We rent spraying kit to small farms and orchards, and customers keep asking for something that flies. I want a folding six-rotor crop sprayer, 1300 mm motor to motor, with a 10 L tank. Rental people are rough on things: it will be dropped on stubble, driven around in a pickup and hosed down with chemical still on it. We'd need about 200 a year. It's a mid-priced machine, so spend where a failure would bring it down and save elsewhere.

One person has to lift it out of the truck, so keep it under 12 kg without liquid or battery. Ready to take off it must stay under 25 kg, because above that the licence gets much harder. Folded, it has to stand on a 950 mm square of truck bed, and it must fold and open without tools, with no special order to remember. It runs on the packs we already own: 12 cells, 44.4 V, 12 Ah, 190 x 145 mm, up to 60 mm high, 3.25 kg. With 10 L of liquid that makes 13.25 kg to carry. A full tank should go out in one flight on one pack, with a couple of minutes in hand.

Blades, motors and arms will get broken. Our yard has hex keys and a bench, no more, and should be able to change any of them. Everything the liquid touches has to stand ordinary crop chemicals, and the tank has to fill from a jug with gloves on.

The designer's answer:

## What the numbers ask for

I budget 9.95 kg for the empty aircraft. With 13.25 kg of payload it takes off at 23.2 kg, so each rotor lifts 23.2 × 9.81 / 6 = 38 N in hover. Structure is sized for 100 N a rotor, or 2.6 times the weight.

Motors at 650 mm radius stand 650 mm apart. A propeller of 2 × (24 + 268) = 584 mm leaves 66 mm between neighbours. Open, the aircraft is 1,884 mm over the tips, so both arms and blades must fold.

## How it folds

| Option | Folded result | Verdict |
|---|---|---|
| Swing sideways at the hub's edge, 145 mm out | The next arm's root stops it before 110°; still over 1,020 mm across | Too wide |
| Fold down at mid-arm | About 870 mm, but motors hang 79 mm off the ground and the spray lances point inward, 11 mm from the tank | Fits, but exposed |
| Swing sideways at mid-arm | About 840 mm over the lock buttons | Chosen |

All six arms swing the same way into a ring, by up to 124°. The hinge is 371 mm out and the rotor 279 mm beyond it. With that split a folding pod clears the next arm's lock button by about 3 mm, so the arms fold in any order. Each blade swings on its own journal and stows over the arm before the arm folds.

## Arms and hinge

The arms are 30 × 27 mm carbon tubes. At the clamp's outer end 100 N × 528 mm = 53 N m, and 53,000 / 912 mm³ = 58 MPa. Round the locating screw's hole it can rise fivefold, to 290 MPa, still under the 400 or so that woven carbon stands. Aluminium tube of the same size would add about 0.47 kg over six arms.

Full thrust puts 100 N × 279 mm = 28 N m on the hinge. If the pivot side carried all of it, its lugs, 21.5 mm apart, would each see 1,300 N. The 4 mm pin would then bend at about 810 MPa between lug and cheek. That calls for hardened dowels, good for about 1,500 MPa.

The lock needs one finger. A spring pulls a second pin behind two hooks and down a 7° wedge, which draws the halves together. The pin stays put with any friction above tan 3.5° = 0.06. The spring rate is 1.9 N/mm, so the button takes about 12 N from its locked place and 19 N fully pressed, plus the wedge's friction. A friction washer, about 0.7 N m, holds a folded arm where it is left.

## Rotors

Ideal hover power is 38^1.5 / √(2 × 1.225 × 0.268) = 289 W. At an assumed efficiency of 0.65 the shaft needs 445 W, or 1.1 N m at about 3,800 rpm. The bought outrunner is rated at 1.2 N m and peaks at 3. At 6,000 rpm thrust scales to 95 N and torque to 2.8 N m, so no gearbox is needed.

Two 688 bearings sit in a turned post that also carries the stator, so one chucking puts stator and bearings on one axis. Thrust goes through a circlip and shim into the lower bearing. The post stands in the pod on a spigot and four M3 screws, so a motor comes off as a unit.

A blade of about 36 g pulls 0.036 × 628² × 0.122 = 1,730 N at full speed. Its eye has (20 − 8.15) × 9 = 107 mm² of section, so 16 MPa. That leaves out the hole's notch, the bending from thrust and fatigue, so the blade's strength isn't shown yet. These have to be worked out for damp PA6-GF30, and blades spun beyond 6,000 rpm, before release.

## Hub, tank and liquid

Two 3 mm laminate plates, 36 mm apart, clamp the arm roots between them. Laminate routes without tooling and insulates the distribution board, which stands 8 mm above the lower plate. The shells carry no load.

The tank hangs under the hub from brackets on the legs, with the battery on top, so the payload stays close to the centre line. Its main box holds about 10 L and the tapered nose over 1 L more, which leaves air space. At 200 a year a rotational mould pays and a blow mould doesn't. The process scatters the 26 moulded-in inserts, so the battery tray has 6.5 mm holes on M4 screws, under 12 mm washers.

A bought 12 V pump feeds two nozzles, one under each side rotor, at 1 L/min each.

## Materials and processes

| Pieces | Material | Process and what it asks |
|---|---|---|
| Hub plates, tray | Phenolic laminate | Routed; flat outlines |
| Arm tubes | Carbon and epoxy | Bought, cut, drilled |
| Clamps, hinges, pods, lids, propeller hubs | 6061-T6 | Milled, anodised |
| Stator posts, bells, spacer posts | 6061-T6 | Turned; fits in one chucking |
| Shafts, journals, plungers | 303 stainless | Turned |
| Blades, skid tees, tank brackets | PA6-GF30 | Moulded; draft, even walls |
| Canopy, lower shell | ASA | Vacuum-formed; 3° draft |
| Tank | HDPE | Rotation-moulded; radii, closed bosses |
| Filler ring, outlet spigot | HDPE | Turned, spin-welded |
| Filler cap / outlet cap | PP / acetal | Machined |
| Legs, skids | 6061-T6 tube | Sawn, anodised; legs cross-drilled |

## Wiring and hoses

Two power cores and a signal lead run inside each arm, with plugs at both ends and a braided sleeve across the open hinge. All motors at their peak draw about 270 A (estimate), so the battery connector is a 150 A type that stands 300 A briefly. Pulling it isolates everything. There is no main fuse, because one that blew in flight would drop the aircraft. The spray hoses run outside, tied to the front legs and clipped under the side arms.

## Assembly and repair

Lower clamps, spacer posts, lower shell and board go on the bottom plate. Complete arms drop onto locating screws, and the top plate closes the hub. The tank, with its legs, is built on the bench and offered up from below. Propellers are balanced on the bench and go on whole with four screws.

## Check against the brief

- **1300 mm, 10 L:** met.
- **13.25 kg:** met in thrust. At 24.1 kg the hover torque is about 1.16 N m against 1.2 rated, on an assumed efficiency, so motor heating is to be tested. The brackets only clamp the legs, so their grip is to be tested. If it slips, the tank still can't slide down, because the legs spread by 23° toward the ground. With about 2 kg of tank and pump (estimate) added to the payload, and all rotors at full thrust, 15.25 × 600 / 24.1 / 4 / sin 23° = 243 N across each leg, 66 mm below its socket, bends it at about 54 MPa, and 6061-T6 stands about 240. The plastic brackets and the tank's inserts aren't in that sum, so a full tank with the battery on it has to hang from them for days, in the warm, and they then have to bear 380 N, the whole pull at full thrust.
- **Under 12 kg empty, under 25 kg at take-off:** the first is met on estimate, the second isn't shown yet. The pieces add up to about 10.8 kg, 0.85 kg over my budget, which gives 24.1 kg at take-off. Only 0.9 kg, or 4%, is left there. To be weighed, and pods and hinges lightened if it comes out over.
- **950 mm square folded:** met, about 840 mm with the blades laid over the arms.
- **No tools, any order:** met for tools, partly missed for order. The arms go in any order, with only about 3 mm to spare at the lock buttons, but the blades must be stowed before the arms fold and spread after they open. A printed label on the canopy shows that order in pictures, so that nobody has to remember it. The friction washers hold the arms only to about 15° of tilt (a spray arm's weight can pull with about 2.6 N m), and one that swings out can hit whoever lifts the aircraft. So each aircraft comes with a 25 mm webbing strap, 3 m long with a cam buckle, to draw round the folded ring for carrying and for the truck. The ring is about 2.5 m round. Its pods stand about 10 mm outside the line from one lock button to the next, so the strap bears on them and holds the arms in.
- **One tank per flight:** to be tested. Spraying takes 10 / 2 = 5 minutes. At 3,000 W, 80% of the pack lasts 8.5 minutes, or about 8 at the heavier mass. With your two minutes in hand, that leaves about one for the way out and back.
- **Your battery:** fits, with 16 mm above a 60 mm pack. Led up inside the legs, the spray hoses would bend in to about 70 mm from the centre line, and the pack reaches 72.5. So each hose passes outside the front leg beside it and is tied there, about 60 mm clear of the pack. Your packs also need the connector that mates with the aircraft's. And they must give about 72 A in hover and 270 A at the peak (6C and 23C): please tell me their rating, which I don't have.
- **Yard repairs:** partly missed. Hex keys do for motors, arms and whole propellers, but the yard can't fit a single blade, since the propeller then has to be balanced. A broken hinge would need a punch as well, since its pins are pressed in. So spare propellers come balanced, in both hands, and spare hinges come pinned, and the yard changes them whole. An inner arm is slow: the canopy and top plate come off with 40 screws. Free nuts on the hose clips would need a 5.5 mm spanner, so each sits between two moulded ribs that keep it from turning.
- **Hosing down:** to be tested. The motor controllers are potted and pods drain, but the hinges are open and the sleeved leads there need inspection.
- **Chemicals and filling:** plastics and rubbers to be tested with your products. The filler opening is 66 mm, since the gasket stays in the cap; filling with gloves is to be tried. About 30 mL stays behind the outlet when the tank is level.
- **Rough landings and the pickup:** to be tested, with drops and on a truck bed.
- **Price:** not costed; that has to be done for 200 a year before release.

The model that follows doesn't show the strap, which comes off before the arms open, or the printed label. Please don't rent the aircraft out without the strap: it keeps the arms shut.

design.py (build123d, millimetres) builds the pieces and their assembly, and ends with product, the parts list, where each made piece names the folder of its shop programs. Its other words: bodies: what moves as one, the first standing still; joins: how the copies of a body hold; joints: a tree, each at 0 in the pose drawn; stops: copies that meet at the end of a range; springs: their two ends; cables: drawn only; order: each copy with the way it comes from, and how far; show: about six seconds of the product at work; carries: the load of its use; yearly: how many are made in a year; spec: the ratings, loads, sizes and flows of such a product; drives: what moves each axis; tools: tool points with their payload; balances: it walks, flies, swims or balances. Part 1 of 4:

FILE: design.py
"""Six-rotor crop sprayer with a 10 L tank, standing with its arms folded into a ring and its blades stowed."""

from functools import cache
from math import acos, atan2, cos, degrees, hypot, radians, sin, tan

from build123d import *


# ---- Layout. Heights of hub, arm and pod pieces count from the plane of the arms.
ARM_Z = 403
ARM_ANGLES = (30, 90, 150, 210, 270, 330)
HINGE_R = 371  # centre to the hinge pin
OUTER_L = 279  # hinge pin to the rotor axis; the pod's lamp swings clear of the next arm's lock button, so the arms fold in any order
FOLD_MAX = 124
FOLDS = (124, 116, 122, 123, 123, 124)
PROP_TURNS = (85, 81, 77, 95, 77, 88)
SPRAY_ARMS = (1, 4)  # the two side arms carry the lances

# ---- Screw holes
M3_CLEAR, M4_CLEAR, M25_CLEAR = 3.4, 4.5, 2.9
TAPPING_CLEAR, TAPPING_PILOT = 3.2, 2.4

# ---- Arm tubes: roll-wrapped carbon
TUBE_D = 30
TUBE_WALL = 1.5
TUBE_SEAT = TUBE_D + 0.05  # bore of a slit sleeve on the tube, before it is drawn shut
TUBE_START = 78  # inner end, from the centre
BUNG_L, BUNG_FLANGE, BUNG_WALL, BUNG_SQUEEZE = 8, 1, 2, 0.5  # rubber cup in that end

# ---- Shells
SHELL_A, SHELL_R = 133, 18  # half the width across flats; corner radius
SHELL_T, SHELL_DRAFT, SHELL_EDGE = 1.5, 3, 4
PORT_D, SHELL_SLACK = 33.5, 0.25  # slack: what the formed wall may come out thicker
PAN_INSET, LAP = 3, 9  # the lower shell stands up inside the canopy, and can't be formed with a step
PAN_A, PAN_R = SHELL_A - PAN_INSET, SHELL_R - PAN_INSET
SEAL_Z, SEAL_T = (0.3, 3.3), 2  # foam tape in the lap, squeezed by a third
RIM_SCREW_Z, RIM_SCREW_X, RIM_SCREW_Y = 5, 44, 24
# Canopy roof: x, height and half width of the spine, its step, half width and height of the shoulder, height of the eaves
ROOF = ((-140, 24, 35, 1, 58, 21, 20), (-112, 42, 39, 2, 76, 34, 21), (-82, 60, 42, 3, 88, 45, 22), (-48, 68, 42, 3, 92, 48, 22),
        (0, 67, 42, 3, 90, 46, 23), (50, 59, 41, 3, 76, 41, 24), (100, 42, 38, 2, 56, 33, 24), (140, 26, 35, 1, 45, 24, 23))
CANOPY_WALL, CANOPY_BEVEL = 21, (24, 31)  # upright wall; height and lean of the bevel above it
KEEL_L, KEEL_W, KEEL_R, KEEL_DEPTH, KEEL_SLOPE = 244, 100, 20, 12, 20
DRAIN_D, DRAIN_X = 3, 108  # at both ends of the keel
LAMP_Z, LAMP_D = -10, 12

HUB_GAP, PLATE_A, PLATE_R = 36, 126, 14
PLATE_T = 3
HATCH_A = 70  # opening in the top plate
CLAMP_R, CLAMP_L, CLAMP_LAND, CLAMP_W, CLAMP_WAIST, CLAMP_PITCH, CLAMP_GAP = 101, 42, 8, 48, 24, 39, 1  # one long saddle on each arm
CLAMP_SEAT = TUBE_D - 0.08  # so the tube is gripped before the plates meet the posts
POST_ANGLES, POST_RS, POST_D, POST_TAP, POST_EDGE = (60, 120, 240, 300), (88, 133), 8, 8, 0.4  # a post on either side of each leg
BLOCK_W, BLOCK_L, BLOCK_SCREWS = 8, 17.5, (114.5, 121.5)  # rim blocks
LEAD_R, LEAD_ANGLE, LEAD_D = 74, 240, 14  # way for the pump's and the sensor's leads
SUPPLY_ANGLE, SUPPLY_PITCH, SUPPLY_SLOT = 300, 17, 16  # way for the battery leads, which passes their connector
ACCESS_D = 6.5  # over each screw of the leg sockets
COLLAR_D, COLLAR_LIP, COLLAR_BACK_D, COLLAR_BACK, COLLAR_GROOVE = 38, 3, 35.5, 2, 5.6
ABOVE, BELOW = HUB_GAP / 2 + PLATE_T, -HUB_GAP / 2 - PLATE_T  # outer faces of the plates
FLOOR_GAP = 2  # room for the screw heads under the bottom plate
FLOOR_Z = BELOW - FLOOR_GAP - SHELL_T  # underside of the lower shell

# ---- Electronics
BOARD_D, BOARD_T, BOARD_HOLES, STANDOFF_L = 114, 3, (48, 82), 8
BOARD_Z = -HUB_GAP / 2 + STANDOFF_L
MOTOR_SOCKET_R, AUX_SOCKET_X = 45, 47
XT60 = (8.2, 15.6, 15.5, 7.2, 4.5)  # thickness, width, height, pin pitch, hole in the board
XT30 = (5.2, 10.2, 10, 5, 2.7)
PLUG_H = 14
BATTERY_PAD_R, BATTERY_PITCH, BATTERY_HOLE = 28, 19, 6
BATTERY_LEAD, ROTOR_LEAD, SIGNAL_LEAD, TANK_LEAD = 7.4, 3.4, 2, 3.2  # outside diameters: 16 mm2, 2.5 mm2, multi-core
CONTROLLER, CONTROLLER_Y = (54, 39, 17), 8
SIGNAL_RING, SIGNAL_ROWS = 13, (22, 11)  # the controller's sockets: a ring of six for the arms, and a row of three at each end
SIGNAL_PLUG, SIGNAL_NOSE = (7, 4.2, 3), (6, 3.2, 4)
ROUND_PLUG, ROUND_NOSE = (9, 10), (7.5, 6)  # diameter, length
PLUG_GRIP = 0.04  # of a plug's nose in its socket
REGULATOR, REGULATOR_X, REGULATOR_EARS, EAR_T = (47, 34, 22), -88, 57, 3
POWER_MODULE, POWER_MODULE_X = (38, 26, 13), 90
RECEIVER, GNSS_D, GNSS_H, DECK_X = (34, 22, 11), 40, 13, 95

# ---- Hinge: x runs out along the arm from the pin, and the arm folds toward +y
PIVOT_Y, PIN_D, PIN_PRESS, PIN_RUN, PIN_LEAD = 14, 4, 3.98, 4.03, 0.3
HINGE_H, HINGE_OUT, HINGE_IN, HINGE_FACE, HINGE_ROUND = 36, -20, 18.9, -5, 5
SLEEVE_D, SLEEVE_END, SLEEVE_PAD = 34, 48, 9
INNER_SEAT, OUTER_SEAT, LIMIT_X = 14, 15, 31
FLANGE_BACK, FLANGE_STEP, FLANGE_EDGE, BOX_BACK = -12, -8.9, 12, 13
BUTT_EDGE, BUTT_RELIEF = 4, 0.3  # the halves butt on the lock's side only, well away from the pivot
CHEEK_T, CHEEK_LEAD, CHAMBER_FLOOR, CHAMBER_R = 3, 1.2, 11, 2.6
LUG_Y, LUG_Z, LUG_TIP = 9.6, (7, HINGE_H / 2 - CHEEK_T), 5.5
DRAG_D, DRAG_T, DRAG_GAP = 8.4, 1.2, 1  # friction washer on the upper lug: about 0.7 N m keeps a folded arm
HOOK_Z, HOOK_BACK, HOOK_THROAT, HOOK_HEEL, HOOK_R = (6, 13.5), -17.6, -13.1, -4.3, 1.55
HOOK_CREST, HOOK_TIP, HOOK_NOSE, RAMP_R = (2.7, -8.4), 10.5, (-15.9, -10.8), 30  # the hollow ramp meets the pin's path at 35 degrees or less
CATCH_SLOPE = 7  # the spring drives the pin down this wedge, which draws the halves tight and locks itself
WEB_Y, LOCK_WALL = (-2, -0.5), -18
GUIDE_END, GUIDE_H = -13.5, 9  # a rib inside the wall lengthens the plunger's guide to 6.5
LOCK_Y, LOCK_TRAVEL, LOCK_SEAT, LOCK_SLOT = -11, 5, 1.4, 4.1  # seat: how far the button stays in with the arm locked; the rest is for wear
PLUNGER_D, PLUNGER_HOLE, PLUNGER_L, PLUNGER_NOSE, BUTTON_D, BUTTON_T = 5.95, 6, 24.5, 3.5, 9.5, 2.5
SPRING_D, SPRING_WIRE, SPRING_COILS, SPRING_FREE = 8, 0.8, 5, 17
SPRING_L = HINGE_OUT - (LOCK_Y + PLUNGER_NOSE - PLUNGER_L)
INNER_WAY, OUTER_WAY, OUTER_WAY_Y = 20, (11, 20), 5  # cable ways, which pass the plugs at both ends of the loom
PINCH_L, PINCH_Y, PINCH_OUT, PINCH_H = 8, 20, 24, 11
SLIT, SLIT_L, SLIT_R = 1.2, 12, 16  # the slit runs out in the saw's radius
STOP_Y = PIVOT_Y + (HINGE_IN - PIVOT_Y + FLANGE_STEP * sin(radians(FOLD_MAX))) / cos(radians(FOLD_MAX))  # this edge of the flange stops the fold

# ---- Motor pod: x runs outward from the rotor axis
POD_D, POD_Z = 72, (-1, 15)
NOSE_X, NOSE_W, NOSE_ROOT, NOSE_LAMP = 40, 23, (28, 19), 5
NECK_X, NECK_W, NECK_ROOT, POD_BLEND = -38, 43, (-22, 28), 9
GRIP_END, GRIP_SEAT, GRIP_D, GRIP_TOP, GRIP_SIDE, GRIP_LIMIT = -86, -44, 40, 18.5, 19.5, -61
FIN_ROOT_D, FIN_GAP, FIN_PITCH, FIN_FIRST, FIN_COUNT, FIN_CUTTER = 35, 2, 4, -83, 11, 16
FIN_ARCS = ((22, 56), (124, 158), (202, 338))  # grooves, in degrees round the tube from +y
HUMPS, HUMP_W = (20.5, 22, 23.5), 10  # the last three fins rise over the land toward the motor
GRIP_SCREWS, GRIP_Y, GRIP_OUT, GRIP_LUG, GRIP_H, GRIP_SLIT_END = (-81, -73), 20.5, 24.5, -68, 10, -62
CAVITY_D, CAVITY_TOP = 59, 11  # controller room
POST_OD, POST_TOP, POST_FOOT_D, POST_BORE = 22, 35, 31.6, 14  # stator post
DECK_BORE, DECK_PLAY, DECK_SCREW_R = 20, 0.04, 13  # the motor stands on a spigot and four M3
BEARING, BALL_D, BEARING_SEAT = (8, 16, 5), 2.4, 15.99  # 688 in an N7 seat
BEARING_Z = (10, POST_TOP - BEARING[2])
HARNESS_D, HARNESS_Z, HARNESS_BORE, LAMP_WAY = 10.5, 5.5, 8, 8.5  # cable ways, each of which passes its plug
BUSH_L = 10  # split rubber bush in the harness's way
PHASE_Y, PHASE_PLUG, PHASE_FLANGE, PHASE_DEPTH, PHASE_PLAY = 22, (14, 6), (18, 9), 5, 0.2  # the stator's plug reaches through the deck
LID_T, LID_SPIGOT, LID_BOTTOM, LID_SCREW_R = 3, 1, -11, 32.7
LID_GAP, LID_PITCH, LID_PAD, LID_COUNT = 3, 5, 10, 6
LID_DRAIN = 2
ESC_D, ESC_H, ESC_HOLLOWS = 56, 11.8, ((33, 9), (16, 7))  # hollows under the motor's screws and its shaft: diameter, floor
ESC_BAYS, ESC_BAY_W, ESC_PLUG_Z = (-17, 20), 11, 4.7  # where the loom and the lamp plug in

# ---- Motor 6215: 24 slots, 28 magnets
MOTOR_D, MOTOR_TOP, RING_Z, RING_ID = 70, 42, (16, 37), 67
STATOR_D, STATOR_Z, STATOR_HUB, SLOTS, COIL_END = 62, (19.5, 34.5), 34, 24, 2.5
MAGNETS, MAGNET_W, AIR_GAP = 28, 5.6, 0.3
BELL_ROOM, BELL_ROOF, BELL_BOSS, BELL_RELIEF = 63.6, 39, 27, 0.6  # the relief is the room of the bearings' preload spring
BELL_GROOVES, BELL_GROOVE, BELL_EDGE = (37.7, 38.9, 40.1), 0.5, 0.8
SHAFT_END, SHAFT_PRESS, PILOT_D, PILOT_H, PILOT_PLAY = 7.5, 8.03, 11, 3, 0.04
SHAFT_SEAT = 7.99  # g5: the inner rings slide, so the spring preloads them and no press force goes through the balls
CLIP_GROOVE, CLIP_SLOT, CLIP_T = 7.6, 0.9, 0.8  # circlip DIN 471 for an 8 mm shaft
SHIM_D, SHIM_T = 10, 0.5  # bears on the inner ring only, and keeps the circlip's lugs off the outer one

# ---- Propeller, 23 inch
BLADE_X, STOW, ROOT_STOP = 24, 93.5, 98  # a blade swings this far either way, until its shank meets a wing of the hub
YOKE_L, YOKE_W, YOKE_D, YOKE_T, YOKE_SCREW_R, YOKE_POST_X, YOKE_POST_D = 68, 20, 34, 4, 9.5, 10.5, 6
WING_Y, WING_T = 8.5, 3
CAP_L, CAP_W, CAP_T, CAP_RIM, CAP_SPINE, CAP_WAIST, CAP_NOTCH, CAP_SINK_D, CAP_SINK = 68, 20, 4.5, 2.5, (60, 12), 15, 6.2, 8.2, 1.2
JOURNAL_SEAT, JOURNAL_PRESS, JOURNAL_D, JOURNAL_IN, JOURNAL_TAP = 8, 8.03, 7.95, 1.5, 8  # a steel journal, pressed into the hub and seated in the cap
JOURNAL_HEAD, JOURNAL_SINK = (11, 1.2), (11.2, 1.3)
ROOT_D, ROOT_T, ROOT_HOLE = 20, 9, 8.15
ROOT_SHANK, ROOT_POINT, ROOT_END = 11, 27, (-0.8, 3.2)  # the root runs out into the blade as a wedge: its length, its point, and underside and top there
ROOT_SLOTS, ROOT_SLOT_W, ROOT_SKIN = ((3.5, 13.5, -5.4), (7, 20, 0), (3.5, 13.5, 5.4)), 2.2, 3.5  # from, to, y: the shank is cored from below, between ribs along the pull
WASHER, WAVE_GAP = (8.2, 14, 1), 0.6  # nylon washer over the root; room of the wave spring under it
BLADE_Z = MOTOR_TOP + YOKE_T + WAVE_GAP + ROOT_T / 2
CAP_Z = BLADE_Z + ROOT_T / 2 + WASHER[2]
JOURNAL_TOP = CAP_Z + JOURNAL_IN
BLADE_LAND = 0.8
# Blade sections: distance from the bolt, leading edge, trailing edge, thickness, pitch angle, rise
BLADE = ((4, 7.6, -7.6, 4.6, 0, 0), (11, 9, -9.2, 4.6, 0, 0), (22, 12, -15.5, 4.6, 8, 0.2), (34, 15.5, -25, 4.5, 14.5, 0.4), (48, 17.5, -31, 4.3, 19, 0.5),
         (66, 18.5, -31, 4.1, 19.5, 0.6), (100, 18.5, -26, 3.8, 17, 0.8), (140, 17.5, -20.5, 3.3, 14.5, 1), (180, 16.5, -15.5, 2.8, 12.5, 1.2),
         (220, 15, -11, 2.3, 11, 1.4), (248, 14, -8, 2, 10, 1.5), (262, 12.5, -6, 1.7, 9.5, 1.6), (268, 9, -2, 1.5, 9.5, 1.6))

# ---- Landing gear
LEG_X, LEG_TOP_Y, LEG_LEAN, LEG_D, LEG_L, GEAR_WALL = 71, 97, 23, 18, 371, 1.5
SKID_D, SKID_L, FOAM_D, FOAM_L = 20, 600, 36, 165
SKID_Z, FOAM_WALL = FOAM_D / 2, 8.3  # the foam is stretched onto the skid
LEG_TOP_Z = ARM_Z + BELOW
LEG_RUN = (LEG_TOP_Z - SKID_Z) / cos(radians(LEG_LEAN))  # along the leg, from the bottom plate to the skid's axis
SKID_Y = LEG_TOP_Y + LEG_RUN * sin(radians(LEG_LEAN))
SOCKET_W, SOCKET_R, SOCKET_D, SOCKET_SEAT, SOCKET_L, SOCKET_BOLT = 24, 4, 23, 14, 44, 33
SOCKET_HOLES, SOCKET_SHIFT, SOCKET_TAP = 15, 1.5, 6.5
WINDOW, WINDOW_SHIFT = (25, 28.6, 4.5), 0.75  # each socket passes through the lower shell and bears on the plate
TEE_L, TEE_H, TEE_WALL, TEE_WEB, TEE_GAP, TEE_COLLAR, TEE_BOSS_D, TEE_BOSS_H = 42, 46, 3, 4, 0.5, 7, 7.4, 7
TEE_SCREWS, TEE_GRIP = ((14, 16), (14, 42)), 0.04
DRAFT = 1.5  # of moulded pieces

# ---- Tank, in the product's frame
TANK_TOP, TANK_W, TANK_REAR, TANK_T, TANK_R = 281, 256, 158, 3, 12
TANK_LOW, TANK_FALL = 134, 3  # the floor at the rear wall, and its fall in degrees
TANK_SHOULDER, TANK_NOSE, NOSE_HALF, NOSE_LOW = -150, -250, 36, 222
NECK_AT, NECK_LEAN, NECK_D, NECK_L, NECK_HEEL = (-247, 314), 15, 91.5, 96, 38
NECK_STEP = (90, 38)  # the neck is a little narrower down to here
FILLER_D, FILLER_L, FILLER_PITCH, FILLER_BORE, LIP_R = 86, 18, 3, 66, 6
FILLER_FOOT, FILLER_HOLE = (78, 3), 72  # the threaded ring is spun into the neck
FILLER_CAP_D, FILLER_GRIP_D, FILLER_GRIPS, FILLER_CAP_T, FILLER_SKIRT = 91.5, 95, 12, 2.5, 16
GASKET_D, GASKET_BORE, GASKET_T = 85, 60, 2
VENT_D, VENT_PORT_D, VENT_PORT_R, UMBRELLA_D = 6, 2, 6, 18  # the valve lies inside, over four ports, and lets air in
FILLER_RELIEF, FILLER_RIB, RIB_RING, RIB_PITCH, RIB_T, FLUTE_R = (86.6, 5), 74, 30, 14, 2, 12
OUTLET_X, OUTLET_D, OUTLET_Z, OUTLET_BORE, OUTLET_PITCH = 60, 32, 118, 20, 2
SUMP_Z, SUMP_D, SUMP_HOLE, SPIGOT_FLANGE, SPIGOT_NECK = 135, 46, 25, (40, 3), (29, 3)
OUTLET_CAP_D, OUTLET_CAP_DEPTH, OUTLET_CAP_FLOOR, STRAINER_T = 44, 14, 9, 2
OUTLET_FLUTES, OUTLET_FLUTE_R, OUTLET_FLUTE_ROOT = 8, 5.5, 38  # for a wet hand
BEAD_W, BEAD_H = 0.8, 0.7  # sealing bead on the filler's lip and on the outlet's mouth
SQUEEZE = 0.3  # of the filler gasket and the strainer's rim under those beads, with their caps tight by hand
OUTLET_RELIEF = (32.6, 4)
PORT_THREAD = (13.16, 1.337)  # G1/4
INSERT_D, INSERT_L, INSERT_TAP = 7, 9, 7.5  # moulded in; the wall closes over each as a boss
ANCHOR_D, ANCHOR_T = 10, 4  # the flange at its blind end, which the boss shuts in
BRACKET_Y, BRACKET_PITCH, BRACKET_W, BRACKET_T, BRACKET_D, BRACKET_H, BRACKET_EAR = 112, 24, 34, 4, 24, 16, 16
BRACKET_JAW = 4.7  # half the width over the pinch ears
BRACKET_HOLE_D = 4.8  # M4, ISO 273 coarse, for the scatter of the tank's inserts
BRACKET_LEG_Y = LEG_TOP_Y + (LEG_TOP_Z - TANK_TOP) * tan(radians(LEG_LEAN))
TRAY, TRAY_HOLES, TRAY_SLOT, TRAY_SLOT_PITCH, TRAY_ROWS = (196, 180, 2), (132, 160), (56, 7), 12, 14  # the screws stand beside a battery of 190 x 145
# The tank's shrinkage moves its inserts by up to 2.5 across the tray, and 1.4 across the feet of pump and flow sensor: wide holes under washers take that up
TRAY_HOLE_D, FOOT_HOLE_D = 6.5, 5.5  # on M4 screws
TRAY_WASHER, FOOT_WASHER = (12, 4.3, 1.6), (9, 4.3, 0.8)  # outside, bore, height: DIN 7349 and ISO 7089
TRAY_SPACER = (12, 4.3, 5)  # as wide as the washer; the battery's straps pass under the tray
PAD, STRAP, STRAP_X = (8, 140, 2), (20, 1.2), 22  # three grip strips and two straps for the battery
TRAY_WINDOWS = (((72, 82), (90, 82), (90, 74), (72, 62)), ((72, 54), (90, 66), (90, 46), (72, 46)), ((72, 30), (90, 30), (90, 4), (72, 4)))
SPARE_TOP, SPARE_SIDE_X, SPARE_SIDE_Z = (36, 210), (121, 140), 156

# ---- Spray line
PUMP_X, PUMP_Y, PUMP_Z, PUMP_D, PUMP_HEAD, PUMP_L, PUMP_PORT_Z, PUMP_PORT_Y = 184, -36, 132, 42, 44, 112, 18, 36
PUMP_FEET, PUMP_FEET_Z, PUMP_PORT_D, PUMP_PLUG_Z, HOSE_CLAMP_W = (60, 28), 218, 16, 60, 7
SENSOR_AT, SENSOR_EARS, SENSOR_L, SENSOR_DROP = (-30, 0), 44, 56, 13
LANCE_D, LANCE_WALL, LANCE_END, LANCE_SEAT = 18, 1, -176, 36
MOUNT_D, MOUNT_L, MOUNT_FLANGE, MOUNT_T, MOUNT_SCREW_Y = 22, 60, 37, 4, 14.5
NOZZLE_DROP, NOZZLE_L = 17, 42
BAND_W, BAND_D, BAND_NECK, BAND_SCREW, BAND_HOSE, BAND_AT = 8, 34, 8, -21.5, -31, (245, 135)
BAND_NUT, BAND_RIB = 5.7, 2  # two ribs, this far apart and this high, keep the clip's nut from turning
HOSE_D, COUPLER_X, COUPLER_L = 8, 174, 40
CONNECTOR, CONNECTOR_Z, CONNECTOR_PITCH = (44, 13, 25), 324, 12
TIE, LEAD_TIE_Z, HOSE_TIE_Z = (3.6, 1.1), 250, 318
HOSE_PASS = (LEG_D + HOSE_D) / 2 + TIE[1]  # from a front leg's axis to the spray hose that crosses outside it, clear of the battery

UP = (Align.CENTER, Align.CENTER, Align.MIN)
CUT = Mode.SUBTRACT


def polar(radius, angle):
    return radius * cos(radians(angle)), radius * sin(radians(angle))


def corners(width, height):
    return [(sx * width / 2, sy * height / 2) for sx in (1, -1) for sy in (1, -1)]


def figure(points, plane=Plane.XY):
    """A closed figure through points; on Plane.XZ it is the half section of a round piece."""
    with BuildSketch(plane) as sketch:
        with BuildLine():
            Polyline(*points, close=True)
        make_face()
    return sketch.sketch


def oblong(across, up, plane=Plane.XY):
    """A rectangle between two pairs of limits."""
    return figure([(across[0], up[0]), (across[1], up[0]), (across[1], up[1]), (across[0], up[1])], plane)


def disc(diameter, plane=Plane.XY, at=((0, 0),)):
    with BuildSketch(plane) as sketch:
        with Locations(*at):
            Circle(diameter / 2)
    return sketch.sketch


def turned(*points):
    """A round piece about z from its half section, as (diameter, z)."""
    with BuildPart() as piece:
        revolve(figure([(d / 2, z) for d, z in points], Plane.XZ), Axis.Z)
    return piece.part


def tube(diameter, wall, length):
    with BuildPart() as piece:
        Cylinder(diameter / 2, length, align=UP)
        Cylinder(diameter / 2 - wall, length, align=UP, mode=CUT)
    return piece.part


# ---------------------------------------------------------------- Hub

def beside(radius, angle, pitch):
    """Two points on either side of a ray from the centre."""
    return [tuple((Rot(0, 0, angle) * Pos(radius, s * pitch / 2, 0)).position)[:2] for s in (1, -1)]


CLAMP_HOLES = [p for a in ARM_ANGLES for s in (-1, 1) for p in beside(CLAMP_R + s * (CLAMP_L - CLAMP_LAND) / 2, a, CLAMP_PITCH)]
ROOT_HOLES = [polar(CLAMP_R, a) for a in ARM_ANGLES]
POST_HOLES = [polar(r, a) for a in POST_ANGLES for r in POST_RS]
LEAD_HOLE = polar(LEAD_R, LEAD_ANGLE)
SUPPLY_HOLES, BATTERY_PADS = beside(LEAD_R, SUPPLY_ANGLE, SUPPLY_PITCH), beside(BATTERY_PAD_R, SUPPLY_ANGLE, BATTERY_PITCH)  # plus, minus
LEG_HOLES = [(x + dx, y + dy) for x, y in corners(2 * LEG_X, 2 * (LEG_TOP_Y + SOCKET_SHIFT)) for dx, dy in corners(SOCKET_HOLES, SOCKET_HOLES)]
REGULATOR_HOLES = [(REGULATOR_X + s * REGULATOR_EARS / 2, 0) for s in (1, -1)]
RIM_SEATS = [Rot(0, 0, a) * Pos(0, s * t, 0) for a, t in ((0, RIM_SCREW_Y), (90, RIM_SCREW_X), (180, RIM_SCREW_Y), (270, RIM_SCREW_X)) for s in (1, -1)]
BLOCK_HOLES = [tuple((seat * Pos(x, 0, 0)).position)[:2] for seat in RIM_SEATS for x in BLOCK_SCREWS]
DRAINS = [(s * DRAIN_X, 0) for s in (1, -1)]


def lead_ways():
    """The two openings for leads, in the bottom plate and in the lower shell."""
    with BuildSketch() as ways:
        with Locations(LEAD_HOLE):
            Circle(LEAD_D / 2)
        with Locations(polar(LEAD_R, SUPPLY_ANGLE)):
            SlotCenterToCenter(SUPPLY_PITCH, SUPPLY_SLOT, rotation=SUPPLY_ANGLE + 90)
    return ways.sketch


def hub_outline(apothem, radius, z=0):
    """A hexagon with a flat toward each arm, and its front and rear corners cut off."""
    with BuildSketch(Plane.XY.offset(z)) as outline:
        RegularPolygon(apothem, 6, major_radius=False)
        Rectangle(2 * apothem, 3 * apothem, mode=Mode.INTERSECT)
        fillet(outline.vertices(), radius)
    return outline.sketch


def canopy_body(inset=0, skirt=0):
    """The canopy as a solid, inset from its outside and carried on below its rim by skirt."""
    sections = []
    for x, crown, spine, step, shoulder, height, eaves in ROOF:
        half = [(spine - inset / 3, crown - step / 2), (spine + 4 - inset / 3, crown - 1.5 * step), (shoulder, height), (SHELL_A + 7, eaves)]
        line = [(-y, z) for y, z in half[::-1]] + [(0, crown)] + half
        sections.append(Wire.make_polygon([(x, y, z - 1.1 * inset) for y, z in line] + [(x, SHELL_A + 7, -30), (x, -SHELL_A - 7, -30)]))
    grow, wall = skirt * tan(radians(SHELL_DRAFT)) - inset, CANOPY_WALL - 0.3 * inset
    with BuildPart() as body:
        extrude(hub_outline(SHELL_A + grow, SHELL_R + grow, -skirt), wall + skirt, taper=SHELL_DRAFT)
        extrude(body.faces().sort_by(Axis.Z)[-1], CANOPY_BEVEL[0], taper=CANOPY_BEVEL[1])
        fillet(body.edges().filter_by(lambda e: abs(e.center().Z - wall) < 0.01), 2 * SHELL_EDGE - inset)
        extrude(body.faces().sort_by(Axis.Z)[-1], 40)
        add(Solid.make_loft(sections), mode=Mode.INTERSECT)
    return body.part


def make_canopy():
    with BuildPart() as canopy:
        add(canopy_body())
        add(canopy_body(SHELL_T, 1), mode=CUT)
        for angle in ARM_ANGLES:
            extrude(disc(PORT_D, Plane.YZ.offset(SHELL_A - 8)).rotate(Axis.Z, angle), 16, mode=CUT)
        for seat in RIM_SEATS:
            with Locations(seat * RIM_SCREW):
                Cylinder(M3_CLEAR / 2, 8, mode=CUT)
    return canopy.part


RIM_SCREW = Pos(SHELL_A - RIM_SCREW_Z * tan(radians(SHELL_DRAFT)), 0, RIM_SCREW_Z) * Rot(0, 90 - SHELL_DRAFT, 0)
LAMP_SEAT = Pos(PAN_A + LAMP_Z * tan(radians(SHELL_DRAFT)), 0, LAMP_Z) * Rot(0, 90 + SHELL_DRAFT, 0)


def pan_wall(low, high, grow=0):
    """The lower shell's drafted outside between two heights, as a solid."""
    grow += high * tan(radians(SHELL_DRAFT))
    with BuildPart() as wall:
        extrude(hub_outline(PAN_A + grow, PAN_R + grow, -high), high - low, taper=SHELL_DRAFT)
    return wall.part.rotate(Axis.X, 180)


def shell_body(inset=0, skirt=0):
    """The lower shell as a solid: a shallow pan with a keel along its middle."""
    floor, keel = FLOOR_Z + inset, FLOOR_Z - KEEL_DEPTH + inset
    top, end = KEEL_W / 2 - inset * tan(radians(45 - KEEL_SLOPE / 2)), KEEL_L / 2 - inset * tan(radians(45 - KEEL_SLOPE / 2))
    with BuildPart() as body:
        add(pan_wall(floor, LAP + skirt, -inset))
        fillet(body.edges().group_by(Axis.Z)[0], SHELL_EDGE - inset)
        with BuildSketch(Plane(Pos(0, 0, floor) * Rot(180, 0, 0))):
            RectangleRounded(2 * end, 2 * top, KEEL_R + top - KEEL_W / 2)
        extrude(amount=floor - keel, taper=KEEL_SLOPE)
        fillet(body.edges().group_by(Axis.Z)[0], SHELL_EDGE - inset)
    return body.part


def make_lower_shell():
    """It hangs on the rim screws and carries no load; its lap stands behind the canopy's rim."""
    with BuildSketch(Plane.YZ.offset(PAN_A - 8)) as port:
        with Locations((0, LAP)):
            SlotCenterToCenter(2 * LAP, PORT_D, rotation=90)
    with BuildSketch() as openings:
        add(lead_ways())
        with Locations(*corners(2 * LEG_X, 2 * (LEG_TOP_Y + WINDOW_SHIFT))):
            RectangleRounded(*WINDOW)
    with BuildPart() as shell:
        add(shell_body())
        add(shell_body(SHELL_T, 2), mode=CUT)
        for angle in ARM_ANGLES:
            extrude(port.sketch.rotate(Axis.Z, angle), 16, mode=CUT)
        extrude(openings.sketch.translate((0, 0, BELOW)), FLOOR_Z - BELOW - 1, mode=CUT)
        extrude(disc(DRAIN_D, at=DRAINS), FLOOR_Z - KEEL_DEPTH - 1, mode=CUT)
        with Locations(*[seat * RIM_SCREW for seat in RIM_SEATS]):
            Cylinder(M3_CLEAR / 2, 12, mode=CUT)
        with Locations(LAMP_SEAT):
            Cylinder(LAMP_D / 2, 8, mode=CUT)
    return shell.part


def rim_seal(angle):
    """Foam tape on the lap, from one arm's collar to the next; angle is the middle of its stretch."""
    with BuildPart() as seal:
        add(pan_wall(*SEAL_Z, SEAL_T))
        add(pan_wall(0, LAP), mode=CUT)
        extrude(figure([(0, 0), polar(2 * SHELL_A, angle - 30), polar(2 * SHELL_A, angle + 30)]), LAP, both=True, mode=Mode.INTERSECT)
        for arm in (angle - 30, angle + 30):
            extrude(disc(PORT_D, Plane.YZ.offset(PAN_A - 8)).rotate(Axis.Z, arm), 16, mode=CUT)
    return seal.part


def make_end_seal():
    return rim_seal(0)


def make_side_seal():
    return rim_seal(60)


def make_bottom_plate():
    with BuildPart() as plate:
        extrude(hub_outline(PLATE_A, PLATE_R), PLATE_T)
        extrude(disc(M3_CLEAR, at=CLAMP_HOLES + ROOT_HOLES + POST_HOLES + LEG_HOLES + REGULATOR_HOLES + corners(*BOARD_HOLES)), PLATE_T, mode=CUT)
        extrude(lead_ways(), PLATE_T, mode=CUT)
    return plate.part


def make_top_plate():
    with BuildPart() as plate:
        extrude(hub_outline(PLATE_A, PLATE_R), PLATE_T)
        extrude(hub_outline(HATCH_A, PLATE_R), PLATE_T, mode=CUT)
        extrude(disc(M3_CLEAR, at=CLAMP_HOLES + POST_HOLES + BLOCK_HOLES), PLATE_T, mode=CUT)
        extrude(disc(ACCESS_D, at=LEG_HOLES), PLATE_T, mode=CUT)
    return plate.part


CLAMP_SCREWS = corners(CLAMP_PITCH, CLAMP_L - CLAMP_LAND)


def clamp_half(hole, screws):
    """Half a root clamp; the tube's axis is z, and the face that lies on the plate is at +y."""
    end, lead = CLAMP_L / 2, 0.5
    with BuildPart() as clamp:
        extrude(oblong((-CLAMP_WAIST / 2, CLAMP_WAIST / 2), (CLAMP_GAP / 2, HUB_GAP / 2)), end, both=True)
        for start in (-end, end - CLAMP_LAND):
            extrude(oblong((-CLAMP_W / 2, CLAMP_W / 2), (CLAMP_GAP / 2, HUB_GAP / 2), Plane.XY.offset(start)), CLAMP_LAND)
        add(turned((0, -end), (CLAMP_SEAT + 2 * lead, -end), (CLAMP_SEAT, lead - end), (CLAMP_SEAT, end - lead), (CLAMP_SEAT + 2 * lead, end), (0, end)), mode=CUT)
        extrude(disc(hole, Plane.XZ, screws), -HUB_GAP, mode=CUT)
    return clamp.part


def make_lower_clamp():
    """Tapped M3 right through. The screw in its middle stands in a hole of the tube, which clocks the arm and sets its radius."""
    return clamp_half(3, CLAMP_SCREWS + [(0, 0)])


def make_upper_clamp():
    return clamp_half(M3_CLEAR, CLAMP_SCREWS)


def make_post():
    edge = POST_EDGE
    return turned((3, 0), (POST_D - 2 * edge, 0), (POST_D, edge), (POST_D, HUB_GAP - edge), (POST_D - 2 * edge, HUB_GAP), (3, HUB_GAP),
                  (3, HUB_GAP - POST_TAP), (2.5, HUB_GAP - POST_TAP), (2.5, POST_TAP), (3, POST_TAP))


BLOCK_FACE = PAN_A - SHELL_T  # the lower shell's inside, in the plane of the arms
BLOCK_TAPS = [(Pos(x, 0, HUB_GAP / 2), 7, 8.5) for x in BLOCK_SCREWS] + [(RIM_SCREW * Pos(0, 0, BLOCK_FACE - SHELL_A + 0.8), 7.5, 9)]  # mouth, thread, depth


def make_rim_block():
    """Hangs under the top plate on two screws, and takes one screw through both shells; its outer end leans as the lap does."""
    top = HUB_GAP / 2
    with BuildPart() as block:
        extrude(figure([(BLOCK_FACE - BLOCK_L, 0), (BLOCK_FACE, 0), (BLOCK_FACE + top * tan(radians(SHELL_DRAFT)), top), (BLOCK_FACE - BLOCK_L, top)], Plane.XZ), BLOCK_W / 2, both=True)
        for place, thread, depth in BLOCK_TAPS:
            with Locations(place):
                add(tapped(3, thread, depth), mode=CUT)
    return block.part


TAP_DRILL = {2.5: 2.05, 3: 2.5, 4: 3.3}


def tapped(size, thread, depth):
    """The room of a blind tapped hole that goes down from z = 0."""
    core = TAP_DRILL[size]
    return turned((0, 0), (size, 0), (size, -thread), (core, -thread), (core, -depth), (0, -depth - 0.3 * core))


def make_collar():
    """Rubber ring round an arm; the two shells close into its groove. z = 0 is the groove's outer side."""
    return turned((TUBE_D, COLLAR_LIP), (COLLAR_D - 3, COLLAR_LIP), (COLLAR_D, COLLAR_LIP - 1.5), (COLLAR_D, 0), (PORT_D, 0), (PORT_D, -COLLAR_GROOVE),
                  (COLLAR_BACK_D, -COLLAR_GROOVE), (COLLAR_BACK_D, -COLLAR_GROOVE - COLLAR_BACK), (TUBE_D, -COLLAR_GROOVE - COLLAR_BACK))


def make_board():
    with BuildPart() as board:
        Cylinder(BOARD_D / 2, BOARD_T, align=UP)
        extrude(disc(3.2, at=corners(*BOARD_HOLES)), BOARD_T, mode=CUT)
        extrude(disc(BATTERY_HOLE, at=BATTERY_PADS), BOARD_T, mode=CUT)
        for (*_, pitch, hole), radius, angles in ((XT60, MOTOR_SOCKET_R, ARM_ANGLES), (XT30, AUX_SOCKET_X, (0, 180))):
            for angle in angles:
                extrude(disc(hole, at=[(radius, pitch / 2), (radius, -pitch / 2)]).rotate(Axis.Z, angle), BOARD_T, mode=CUT)
    return board.part


# ---------------------------------------------------------------- Arms and hinges

INNER_TUBE_L = HINGE_R - INNER_SEAT - TUBE_START
OUTER_TUBE_L = OUTER_L + GRIP_SEAT - OUTER_SEAT
LIMIT_HOLE = 3.2


def arm_tube(length, above, below=()):
    """A tube along x, with a hole on top or underneath for each limit screw."""
    with BuildPart() as arm:
        with BuildSketch(Plane.YZ):
            Circle(TUBE_D / 2)
            Circle(TUBE_D / 2 - TUBE_WALL, mode=CUT)
        extrude(amount=length)
        for x, side in [(x, 1) for x in above] + [(x, -1) for x in below]:
            extrude(disc(LIMIT_HOLE, at=[(x, 0)]), side * TUBE_D, mode=CUT)
    return arm.part


def make_inner_tube():
    return arm_tube(INNER_TUBE_L, [HINGE_R - LIMIT_X - TUBE_START], [CLAMP_R - TUBE_START])


def make_outer_tube():
    return arm_tube(OUTER_TUBE_L, [LIMIT_X - OUTER_SEAT, OUTER_L + GRIP_LIMIT - OUTER_SEAT])


def slit(x0, x1, y):
    """The cut of a slitting saw whose centre runs from x0 to x1 at y."""
    with BuildPart() as cut:
        with BuildSketch():
            with Locations(((x0 + x1) / 2, y)):
                SlotCenterToCenter(abs(x1 - x0), 2 * SLIT_R)
        extrude(amount=SLIT / 2, both=True)
    return cut.part


SLIT_Y = TUBE_D / 2 - 2 + SLIT_R


def pinch_hole(height):
    """The room of a pinch screw through a slit lug: clear above the slit, tapped M3 below."""
    return turned((0, height), (M3_CLEAR, height), (M3_CLEAR, 0), (3, 0), (3, -height), (0, -height))


def pad(diameter, width, height):
    """A flat on top of a round barrel, with flanks tangent to it."""
    shoulder = polar(diameter / 2, degrees(atan2(2 * height, width) - acos(diameter / hypot(2 * height, width))))
    return [(-width / 2, height), (-shoulder[0], shoulder[1]), shoulder, (width / 2, height)]


def pin_hole(diameter, depth):
    """The room of a reamed hole with a lead-in, which goes down from z = 0."""
    return turned((0, 0), (diameter + 2 * PIN_LEAD, 0), (diameter, -PIN_LEAD), (diameter, -depth), (0, -depth))


def sleeve(way, start, seat):
    """The slit socket of a hinge half, from start to its mouth; way is 1 outward and -1 inward."""
    mouth = way * SLEEVE_END
    with BuildPart() as socket:
        with BuildSketch(Plane.YZ.offset(start)):
            Circle(SLEEVE_D / 2)
            add(figure(pad(SLEEVE_D, SLEEVE_PAD, HINGE_H / 2)))
        extrude(amount=mouth - start)
        extrude(oblong((0, PINCH_OUT), (-PINCH_H / 2, PINCH_H / 2), Plane.YZ.offset(mouth)), -way * PINCH_L)
        with Locations(Pos(mouth, 0, 0) * Rot(0, way * 90, 0)):
            add(turned((0, 0), (TUBE_SEAT + 1, 0), (TUBE_SEAT, -0.5), (TUBE_SEAT, seat - SLEEVE_END), (0, seat - SLEEVE_END)), mode=CUT)
        add(slit(mouth + way * SLIT_R, mouth - way * SLIT_L, SLIT_Y), mode=CUT)
        with Locations((mouth - way * PINCH_L / 2, PINCH_Y, 0)):
            add(pinch_hole(PINCH_H / 2), mode=CUT)
        extrude(disc(3, at=[(way * LIMIT_X, 0)]), HINGE_H, mode=CUT)
    return socket.part


DRAG_Z = LUG_Z[1] - DRAG_GAP


def hook_outline(z):
    """A hook in plan: a ramp that lifts the lock pin, a crest, and behind it the wedge that the pin runs down."""
    def catch(y):
        return PIN_D / 2 / cos(radians(CATCH_SLOPE)) + (y - LOCK_Y - LOCK_SEAT) * tan(radians(CATCH_SLOPE)), y

    crest, tip = HOOK_CREST[1], (HOOK_TIP, HOOK_NOSE[1])
    with BuildSketch(Plane.XY.offset(z)) as hook:
        with BuildLine():
            Polyline(HOOK_CREST, catch(crest), catch(HOOK_THROAT), (HOOK_HEEL, HOOK_THROAT), (HOOK_HEEL, crest), (HINGE_FACE, crest), (HINGE_FACE, HOOK_BACK), (0, HOOK_BACK),
                     (HOOK_TIP, HOOK_NOSE[0]), tip)
            RadiusArc(tip, HOOK_CREST, RAMP_R)
        make_face()
        fillet([v for v in hook.vertices() if abs(v.Y - HOOK_THROAT) < 0.01], HOOK_R)
    return hook.sketch


def make_inner_hinge():
    """The fixed half: a flange with two lugs for the pivot and two hooks that catch the lock pin."""
    height, relieved = (-HINGE_H / 2, HINGE_H / 2), HINGE_FACE - BUTT_RELIEF
    with BuildPart() as hinge:
        add(sleeve(-1, FLANGE_BACK, INNER_SEAT))
        for edge, span, face in ((STOP_Y, height, FLANGE_STEP), (STOP_Y, (-LUG_Z[1], DRAG_Z), relieved), (FLANGE_EDGE, height, relieved), (BUTT_EDGE, height, HINGE_FACE)):
            extrude(oblong((HINGE_OUT, edge), span, Plane.YZ.offset(FLANGE_BACK)), face - FLANGE_BACK)
        for lug, hook in (((LUG_Z[0], DRAG_Z), HOOK_Z[0]), ((-LUG_Z[1], -LUG_Z[0]), -HOOK_Z[1])):
            extrude(oblong((LUG_Y, STOP_Y), lug, Plane.YZ.offset(FLANGE_STEP)), LUG_TIP - FLANGE_STEP)
            extrude(hook_outline(hook), HOOK_Z[1] - HOOK_Z[0], dir=(0, 0, 1))
        extrude(disc(INNER_WAY, Plane.YZ.offset(HINGE_FACE)), -INNER_SEAT, mode=CUT)
        with Locations((0, PIVOT_Y, DRAG_Z)):
            add(pin_hole(PIN_RUN, HINGE_H), mode=CUT)
    return hinge.part


LOCK_SLOT_Y = (LOCK_Y + (LOCK_SLOT - PIN_D) / 2, LOCK_Y + LOCK_TRAVEL - (LOCK_SLOT - PIN_D) / 2)
PLUNGER_MOUTH = Pos(0, HINGE_OUT, 0) * Rot(90, 0, 0)
CROSS_HOLE = Pos(0, PLUNGER_D / 2, PLUNGER_NOSE) * Rot(-90, 0, 0)


def make_outer_hinge():
    """The swinging half: an open box with one chamber for lugs and cables and one for the lock."""
    room = HINGE_H - 2 * CHEEK_T
    with BuildPart() as hinge:
        with BuildSketch() as plan:
            add(oblong((HINGE_FACE, BOX_BACK), (HINGE_OUT, HINGE_IN)))
            fillet(plan.vertices().group_by(Axis.X)[0].sort_by(Axis.Y)[-1], HINGE_ROUND)
        extrude(amount=HINGE_H / 2, both=True)
        add(sleeve(1, BOX_BACK, OUTER_SEAT))
        with BuildSketch(Plane.YZ.offset(CHAMBER_FLOOR)):
            for low, high in ((GUIDE_END, WEB_Y[0]), (WEB_Y[1], HINGE_IN + 2 * CHAMBER_R)):
                with Locations(((low + high) / 2, 0)):
                    RectangleRounded(high - low, room, CHAMBER_R)
            with Locations(*[((LOCK_WALL + WEB_Y[0]) / 2, s * (room + GUIDE_H) / 4) for s in (1, -1)]):
                RectangleRounded(WEB_Y[0] - LOCK_WALL, (room - GUIDE_H) / 2, CHAMBER_R)
            flare = [(HINGE_IN - CHEEK_LEAD, room / 2), (HINGE_IN + CHEEK_LEAD, room / 2 + 2 * CHEEK_LEAD)]
            add(figure([(y, -z) for y, z in flare] + flare[::-1]))
        extrude(amount=HINGE_FACE - CHAMBER_FLOOR, mode=CUT)
        with BuildSketch(Plane.YZ.offset(CHAMBER_FLOOR)):
            with Locations((OUTER_WAY_Y, 0)):
                SlotOverall(OUTER_WAY[1], OUTER_WAY[0], rotation=90)
        extrude(amount=OUTER_SEAT - CHAMBER_FLOOR, mode=CUT)
        with Locations((0, PIVOT_Y, HINGE_H / 2)):
            add(pin_hole(PIN_PRESS, HINGE_H), mode=CUT)
        with BuildSketch():
            with Locations((0, sum(LOCK_SLOT_Y) / 2)):
                SlotCenterToCenter(LOCK_SLOT_Y[1] - LOCK_SLOT_Y[0], LOCK_SLOT, rotation=90)
        extrude(amount=HINGE_H, both=True, mode=CUT)
        with Locations(PLUNGER_MOUTH):
            add(pin_hole(PLUNGER_HOLE, GUIDE_END - HINGE_OUT), mode=CUT)
    return hinge.part


def make_plunger():
    """The lock's push button; its nose is at z = 0. Stem, lock pin and hooks are fitted with waterproof grease."""
    top = PLUNGER_L + BUTTON_T
    with BuildPart() as plunger:
        add(turned((0, 0), (PLUNGER_D - 0.6, 0), (PLUNGER_D, 0.3), (PLUNGER_D, PLUNGER_L), (BUTTON_D, PLUNGER_L), (BUTTON_D, top - 0.5), (BUTTON_D - 1, top), (0, top)))
        with Locations(CROSS_HOLE):
            add(pin_hole(PIN_PRESS, PLUNGER_D + 1), mode=CUT)
    return plunger.part


def make_lock_spring():
    return tube(SPRING_D, SPRING_WIRE, SPRING_L)


# ---------------------------------------------------------------- Motor pod and propeller

LID_HOLES = [polar(LID_SCREW_R, a) for a in (45, 135, 225, 315)]
GRIP_HOLES = [(x, s * GRIP_Y) for x in GRIP_SCREWS for s in (1, -1)]
FIN_XS = [FIN_FIRST + k * FIN_PITCH for k in range(FIN_COUNT)]
FIN_PATH_R = (FIN_ROOT_D + FIN_CUTTER) / 2
GRIP_SINK_D, GRIP_BLEND = 6.2, 3.1
HUMP_XS = FIN_XS[-len(HUMPS):]
DECK_HOLES = [polar(DECK_SCREW_R, a) for a in (45, 135, 225, 315)]


def fin_arcs(x):
    """The grooves of one ring; beside the pinch lugs they stop short."""
    return ((34, 56), (124, 146), (214, 326)) if x < GRIP_LUG else FIN_ARCS


def make_pod_body():
    """Finned tube clamp and controller housing; the motor is screwed to its deck."""
    low, deck = POD_Z
    with BuildPart() as pod:
        with BuildSketch(Plane.XY.offset(low)) as plan:
            Circle(POD_D / 2)
            add(figure([(NOSE_ROOT[0], -NOSE_ROOT[1]), (NOSE_X, -NOSE_W / 2), (NOSE_X, NOSE_W / 2), NOSE_ROOT]))
            add(figure([(NECK_X, -NECK_W / 2), (NECK_ROOT[0], -NECK_ROOT[1]), NECK_ROOT, (NECK_X, NECK_W / 2)]))
            fillet([v for v in plan.vertices() if abs(hypot(v.X, v.Y) - POD_D / 2) < 0.01], POD_BLEND)
        extrude(amount=deck - low)
        with BuildSketch(Plane.YZ.offset(GRIP_END)) as barrel:
            Circle(GRIP_D / 2)
            add(oblong((-GRIP_SIDE, GRIP_SIDE), (-GRIP_D, GRIP_TOP)), mode=Mode.INTERSECT)
        extrude(amount=NECK_X - GRIP_END)
        for x, height in zip(HUMP_XS, HUMPS):
            extrude(figure(pad(GRIP_D, HUMP_W, height), Plane.YZ.offset(x)), NECK_X - x, dir=(1, 0, 0))
        for x in HUMP_XS:
            extrude(oblong((-GRIP_D, GRIP_D), (GRIP_TOP, GRIP_D), Plane.YZ.offset(x)), FIN_GAP, mode=CUT)
        with BuildSketch(Plane.YZ.offset(GRIP_END)) as lugs:
            add(barrel.sketch_local)
            Rectangle(2 * GRIP_OUT, GRIP_H)
            fillet([v for v in lugs.vertices() if abs(v.X) < GRIP_OUT - 1 and abs(v.Y) < GRIP_H], GRIP_BLEND)
        extrude(amount=GRIP_LUG - GRIP_END)
        with Locations(Pos(GRIP_END, 0, 0) * Rot(0, -90, 0)):
            add(turned((0, 0), (TUBE_SEAT + 1, 0), (TUBE_SEAT, -0.5), (TUBE_SEAT, GRIP_END - GRIP_SEAT), (0, GRIP_END - GRIP_SEAT)), mode=CUT)
        for side in (1, -1):
            add(slit(GRIP_END - SLIT_R, GRIP_SLIT_END, side * SLIT_Y), mode=CUT)
        extrude(disc(GRIP_SINK_D, Plane.XY.offset(GRIP_H / 2), GRIP_HOLES), GRIP_D, mode=CUT)
        with Locations(*GRIP_HOLES):
            add(pinch_hole(GRIP_H), mode=CUT)
        extrude(disc(3, at=[(GRIP_LIMIT, 0)]), GRIP_D, mode=CUT)
        extrude(disc(CAVITY_D, Plane.XY.offset(low)), CAVITY_TOP - low, mode=CUT)
        with Locations((0, 0, deck)):
            add(pin_hole(DECK_BORE, deck - low), mode=CUT)
        with BuildSketch(Plane.XY.offset(CAVITY_TOP)):
            add(disc(M3_CLEAR, at=DECK_HOLES))
            with Locations((0, PHASE_Y)):
                SlotOverall(PHASE_PLUG[0] + PHASE_PLAY, PHASE_PLUG[1] + PHASE_PLAY)
        extrude(amount=deck - CAVITY_TOP, mode=CUT)
        extrude(disc(HARNESS_D, Plane.YZ.offset(GRIP_SEAT), [(0, HARNESS_Z)]), -GRIP_SEAT - CAVITY_D / 2 + 2, mode=CUT)
        extrude(disc(LAMP_WAY, Plane.YZ.offset(NOSE_X), [(0, HARNESS_Z)]), CAVITY_D / 2 - NOSE_X - 2, mode=CUT)
        with Locations(*[Pos(x, y, low) * Rot(180, 0, 0) for x, y in LID_HOLES]):
            add(tapped(2.5, 7, 8.5), mode=CUT)
        for x in FIN_XS:
            with BuildSketch(Plane.YZ.offset(x)):
                for start, end in fin_arcs(x):
                    SlotArc(Edge.make_circle(FIN_PATH_R, start_angle=start, end_angle=end), FIN_CUTTER)
            extrude(amount=FIN_GAP, mode=CUT)
    return pod.part

def make_stator_post():
    """Carries the stator outside and both bearings inside, all on one turned axis; its spigot stands in the pod's deck."""
    deck, foot, low, spigot, lead = POD_Z[1], STATOR_Z[0], BEARING_Z[0], DECK_BORE - DECK_PLAY, PIN_LEAD
    with BuildPart() as post:
        add(turned((BEARING_SEAT + 2 * lead, low), (spigot - 2 * lead, low), (spigot, low + lead), (spigot, deck), (POST_FOOT_D, deck), (POST_FOOT_D, foot), (POST_OD, foot),
                   (POST_OD, POST_TOP - lead), (POST_OD - 2 * lead, POST_TOP), (BEARING_SEAT + 2 * lead, POST_TOP), (BEARING_SEAT, POST_TOP - lead), (BEARING_SEAT, BEARING_Z[1]),
                   (POST_BORE, BEARING_Z[1]), (POST_BORE, low + BEARING[2]), (BEARING_SEAT, low + BEARING[2]), (BEARING_SEAT, low + lead)))
        extrude(disc(3, Plane.XY.offset(deck), DECK_HOLES), foot - deck, mode=CUT)
    return post.part


LID_SLOTS = [s * (LID_PAD / 2 + LID_GAP / 2 + k * LID_PITCH) for s in (1, -1) for k in range(LID_COUNT)]
LID_SINK_D, LID_SPIGOT_D, LID_WELL_D, LID_EDGE = 7, CAVITY_D - 0.1, ESC_D + 0.3, 4
LID_DRAIN_AT = (sorted(LID_SLOTS)[2], 0)
MOUNT_HOLES = [(0, s * MOUNT_SCREW_Y) for s in (1, -1)]


def make_pod_lid():
    """The controller's heat sink, which closes the pod from below."""
    top, root = POD_Z[0], POD_Z[0] - LID_T
    with BuildPart() as lid:
        add(turned((0, LID_BOTTOM), (POD_D - 2 * LID_EDGE, LID_BOTTOM), (POD_D, LID_BOTTOM + LID_EDGE), (POD_D, top), (LID_SPIGOT_D, top), (LID_SPIGOT_D, top + LID_SPIGOT),
                   (LID_WELL_D, top + LID_SPIGOT), (LID_WELL_D, top), (0, top)))
        extrude(disc(LID_DRAIN, Plane.XY.offset(root), [LID_DRAIN_AT]), LID_T, mode=CUT)
        with BuildSketch(Plane.XY.offset(root)):
            with Locations(*[(x, 0) for x in LID_SLOTS]):
                Rectangle(LID_GAP, POD_D + 2)
            with Locations(*LID_HOLES):
                Circle(LID_SINK_D / 2)
        extrude(amount=LID_BOTTOM - root, mode=CUT)
        extrude(disc(M25_CLEAR, Plane.XY.offset(root), LID_HOLES), LID_T, mode=CUT)
        with Locations(*[Pos(x, y, LID_BOTTOM) * Rot(180, 0, 0) for x, y in MOUNT_HOLES]):
            add(tapped(3, 7, 8.5), mode=CUT)
    return lid.part


BELL_SPIGOT_D = RING_ID - 0.05
YOKE_HOLES = [polar(YOKE_SCREW_R, a) for a in (45, 135, 225, 315)]
YOKE_POSTS = [(s * YOKE_POST_X, 0) for s in (1, -1)]
BLADE_BOLTS = [(s * BLADE_X, 0) for s in (1, -1)]
WING_X = BLADE_X - (ROOT_D / 2 + WING_T / 2 - WING_Y * cos(radians(ROOT_STOP))) / sin(radians(ROOT_STOP))  # its round end touches the shank's flank
CLIP_Z = BEARING_Z[0] - SHIM_T


def make_bell():
    """The rotor's top: it carries the magnet ring below and the propeller above."""
    with BuildPart() as bell:
        add(turned((BEARING[0], POST_TOP), (BELL_SPIGOT_D - 0.6, POST_TOP), (BELL_SPIGOT_D, POST_TOP + 0.3), (BELL_SPIGOT_D, RING_Z[1]), (MOTOR_D, RING_Z[1]),
                   (MOTOR_D, MOTOR_TOP - BELL_EDGE), (MOTOR_D - 2 * BELL_EDGE, MOTOR_TOP), (BEARING[0] + 2 * PIN_LEAD, MOTOR_TOP), (BEARING[0], MOTOR_TOP - PIN_LEAD)))
        for z in BELL_GROOVES:
            revolve(oblong((MOTOR_D / 2 - BELL_GROOVE, MOTOR_D), (z, z + BELL_GROOVE), Plane.XZ), Axis.Z, mode=CUT)
        revolve(figure([(0, POST_TOP), (BELL_ROOM / 2, POST_TOP), (BELL_ROOM / 2, BELL_ROOF), (BELL_BOSS / 2, BELL_ROOF),
                        (BELL_BOSS / 2, POST_TOP + BELL_RELIEF), (0, POST_TOP + BELL_RELIEF)], Plane.XZ), Axis.Z, mode=CUT)
        extrude(disc(3, at=YOKE_HOLES), MOTOR_TOP, mode=CUT)
    return bell.part


def make_shaft():
    """Its head keeps the bell against the thrust and centres the propeller."""
    d, groove, boss, top = SHAFT_SEAT, CLIP_Z, POST_TOP + BELL_RELIEF, MOTOR_TOP + PILOT_H
    return turned((0, SHAFT_END), (d - 0.6, SHAFT_END), (d, SHAFT_END + 0.3), (d, groove - CLIP_SLOT), (CLIP_GROOVE, groove - CLIP_SLOT), (CLIP_GROOVE, groove), (d, groove),
                  (d, boss), (SHAFT_PRESS, boss + 0.1), (SHAFT_PRESS, MOTOR_TOP), (PILOT_D - PILOT_PLAY, MOTOR_TOP), (PILOT_D - PILOT_PLAY, top - 0.5), (PILOT_D - 1, top), (0, top))


def make_prop_hub():
    """Each of its two posts has wings, which stop a blade before it can reach the bell."""
    base = Plane.XY.offset(MOTOR_TOP)
    with BuildPart() as hub:
        with BuildSketch(base) as plan:
            SlotOverall(YOKE_L, YOKE_W)
            Circle(YOKE_D / 2)
            fillet([v for v in plan.vertices() if abs(v.X) < YOKE_D / 2 and abs(v.Y) > 1], 8)
        extrude(amount=YOKE_T)
        with BuildSketch(base) as posts:
            add(disc(YOKE_POST_D, at=YOKE_POSTS))
            with Locations((WING_X, 0), (-WING_X, 0)):
                SlotCenterToCenter(2 * WING_Y, WING_T, rotation=90)
            fillet([v for v in posts.vertices() if 1 < abs(v.Y) < YOKE_POST_D / 2], 1.6)
        extrude(amount=CAP_Z - MOTOR_TOP)
        for diameter, holes in ((PILOT_D, [(0, 0)]), (M3_CLEAR, YOKE_HOLES), (JOURNAL_SEAT, BLADE_BOLTS)):
            extrude(disc(diameter, base, holes), YOKE_T, mode=CUT)
        extrude(disc(JOURNAL_SINK[0], base, BLADE_BOLTS), JOURNAL_SINK[1], mode=CUT)
        with Locations(*[(x, y, CAP_Z) for x, y in YOKE_POSTS]):
            add(tapped(3, 7, 8.5), mode=CUT)
    return hub.part


JOURNAL_NECK = MOTOR_TOP + JOURNAL_SINK[1]


def make_journal():
    """A blade swings on it. Its head lies under the hub, and the blade's bolt draws the cap onto its end."""
    (head, thick), plate = JOURNAL_HEAD, MOTOR_TOP + YOKE_T
    with BuildPart() as journal:
        add(turned((0, JOURNAL_NECK - thick), (head, JOURNAL_NECK - thick), (head, JOURNAL_NECK), (JOURNAL_PRESS, JOURNAL_NECK), (JOURNAL_PRESS, plate - PIN_LEAD), (JOURNAL_D, plate),
                   (JOURNAL_D, JOURNAL_TOP - PIN_LEAD), (JOURNAL_D - 2 * PIN_LEAD, JOURNAL_TOP), (0, JOURNAL_TOP)))
        with Locations((0, 0, JOURNAL_TOP)):
            add(tapped(4, JOURNAL_TAP, JOURNAL_TAP + 2), mode=CUT)
    return journal.part


def make_prop_cap():
    """A spine on a thin rim; its notches let the hub's four screws through, so the propeller goes on and off whole."""
    with BuildPart() as cap:
        with BuildSketch():
            SlotOverall(CAP_L, CAP_W)
        extrude(amount=CAP_RIM)
        with BuildSketch():
            SlotOverall(*CAP_SPINE)
        extrude(amount=CAP_T)
        with BuildSketch():
            for x, y in YOKE_HOLES:
                with Locations((x, 2 * y)):
                    SlotCenterToCenter(2 * abs(y), CAP_NOTCH, rotation=90)
            with Locations((0, CAP_WAIST), (0, -CAP_WAIST)):
                Rectangle(2 * YOKE_HOLES[0][0], CAP_WAIST)
        extrude(amount=CAP_T, mode=CUT)
        extrude(disc(M3_CLEAR, at=YOKE_POSTS), CAP_T, mode=CUT)
        extrude(disc(M4_CLEAR, at=BLADE_BOLTS), CAP_T, mode=CUT)
        extrude(disc(JOURNAL_SEAT, at=BLADE_BOLTS), JOURNAL_IN, mode=CUT)
        extrude(disc(CAP_SINK_D, Plane.XY.offset(CAP_T - CAP_SINK), BLADE_BOLTS), CAP_SINK, mode=CUT)
    return cap.part


def aerofoil(x, lead, trail, thick, pitch, rise, hand):
    """One section of a blade, with a small land at both edges."""
    def point(share, lift):
        y = lead + (trail - lead) * share
        return hand * y, rise + y * tan(radians(pitch)) + lift

    swell = thick - BLADE_LAND
    form = ((0, 0), (0.1, 0.68), (0.32, 1), (0.66, 0.7), (1, 0))
    upper = [point(share, BLADE_LAND / 2 + 0.7 * swell * full) for share, full in form]
    lower = [point(share, -BLADE_LAND / 2 - 0.3 * swell * full) for share, full in form]
    with BuildSketch(Plane.YZ.offset(x)) as section:
        with BuildLine():
            Spline(*upper)
            Line(upper[-1], lower[-1])
            Spline(*lower[::-1])
            Line(lower[0], upper[0])
        make_face()
    return section.sketch


def blade_root():
    """A solid eye and shank, which runs out into the blade as a wedge."""
    eye, half, (under, top) = ROOT_D / 2, ROOT_T / 2, ROOT_END
    with BuildPart() as root:
        with BuildSketch():
            with BuildLine():
                Polyline((0, -eye), (ROOT_SHANK, -eye), (ROOT_POINT, -1), (ROOT_POINT, 1), (ROOT_SHANK, eye), (0, eye))
                ThreePointArc((0, eye), (-eye, 0), (0, -eye))
            make_face()
        extrude(amount=half, both=True, taper=DRAFT)
        extrude(figure([(-ROOT_D, -half), (eye, -half), (ROOT_POINT, under), (ROOT_POINT, top), (eye, half), (-ROOT_D, half)], Plane.XZ), ROOT_D, both=True, mode=Mode.INTERSECT)
    return root.part
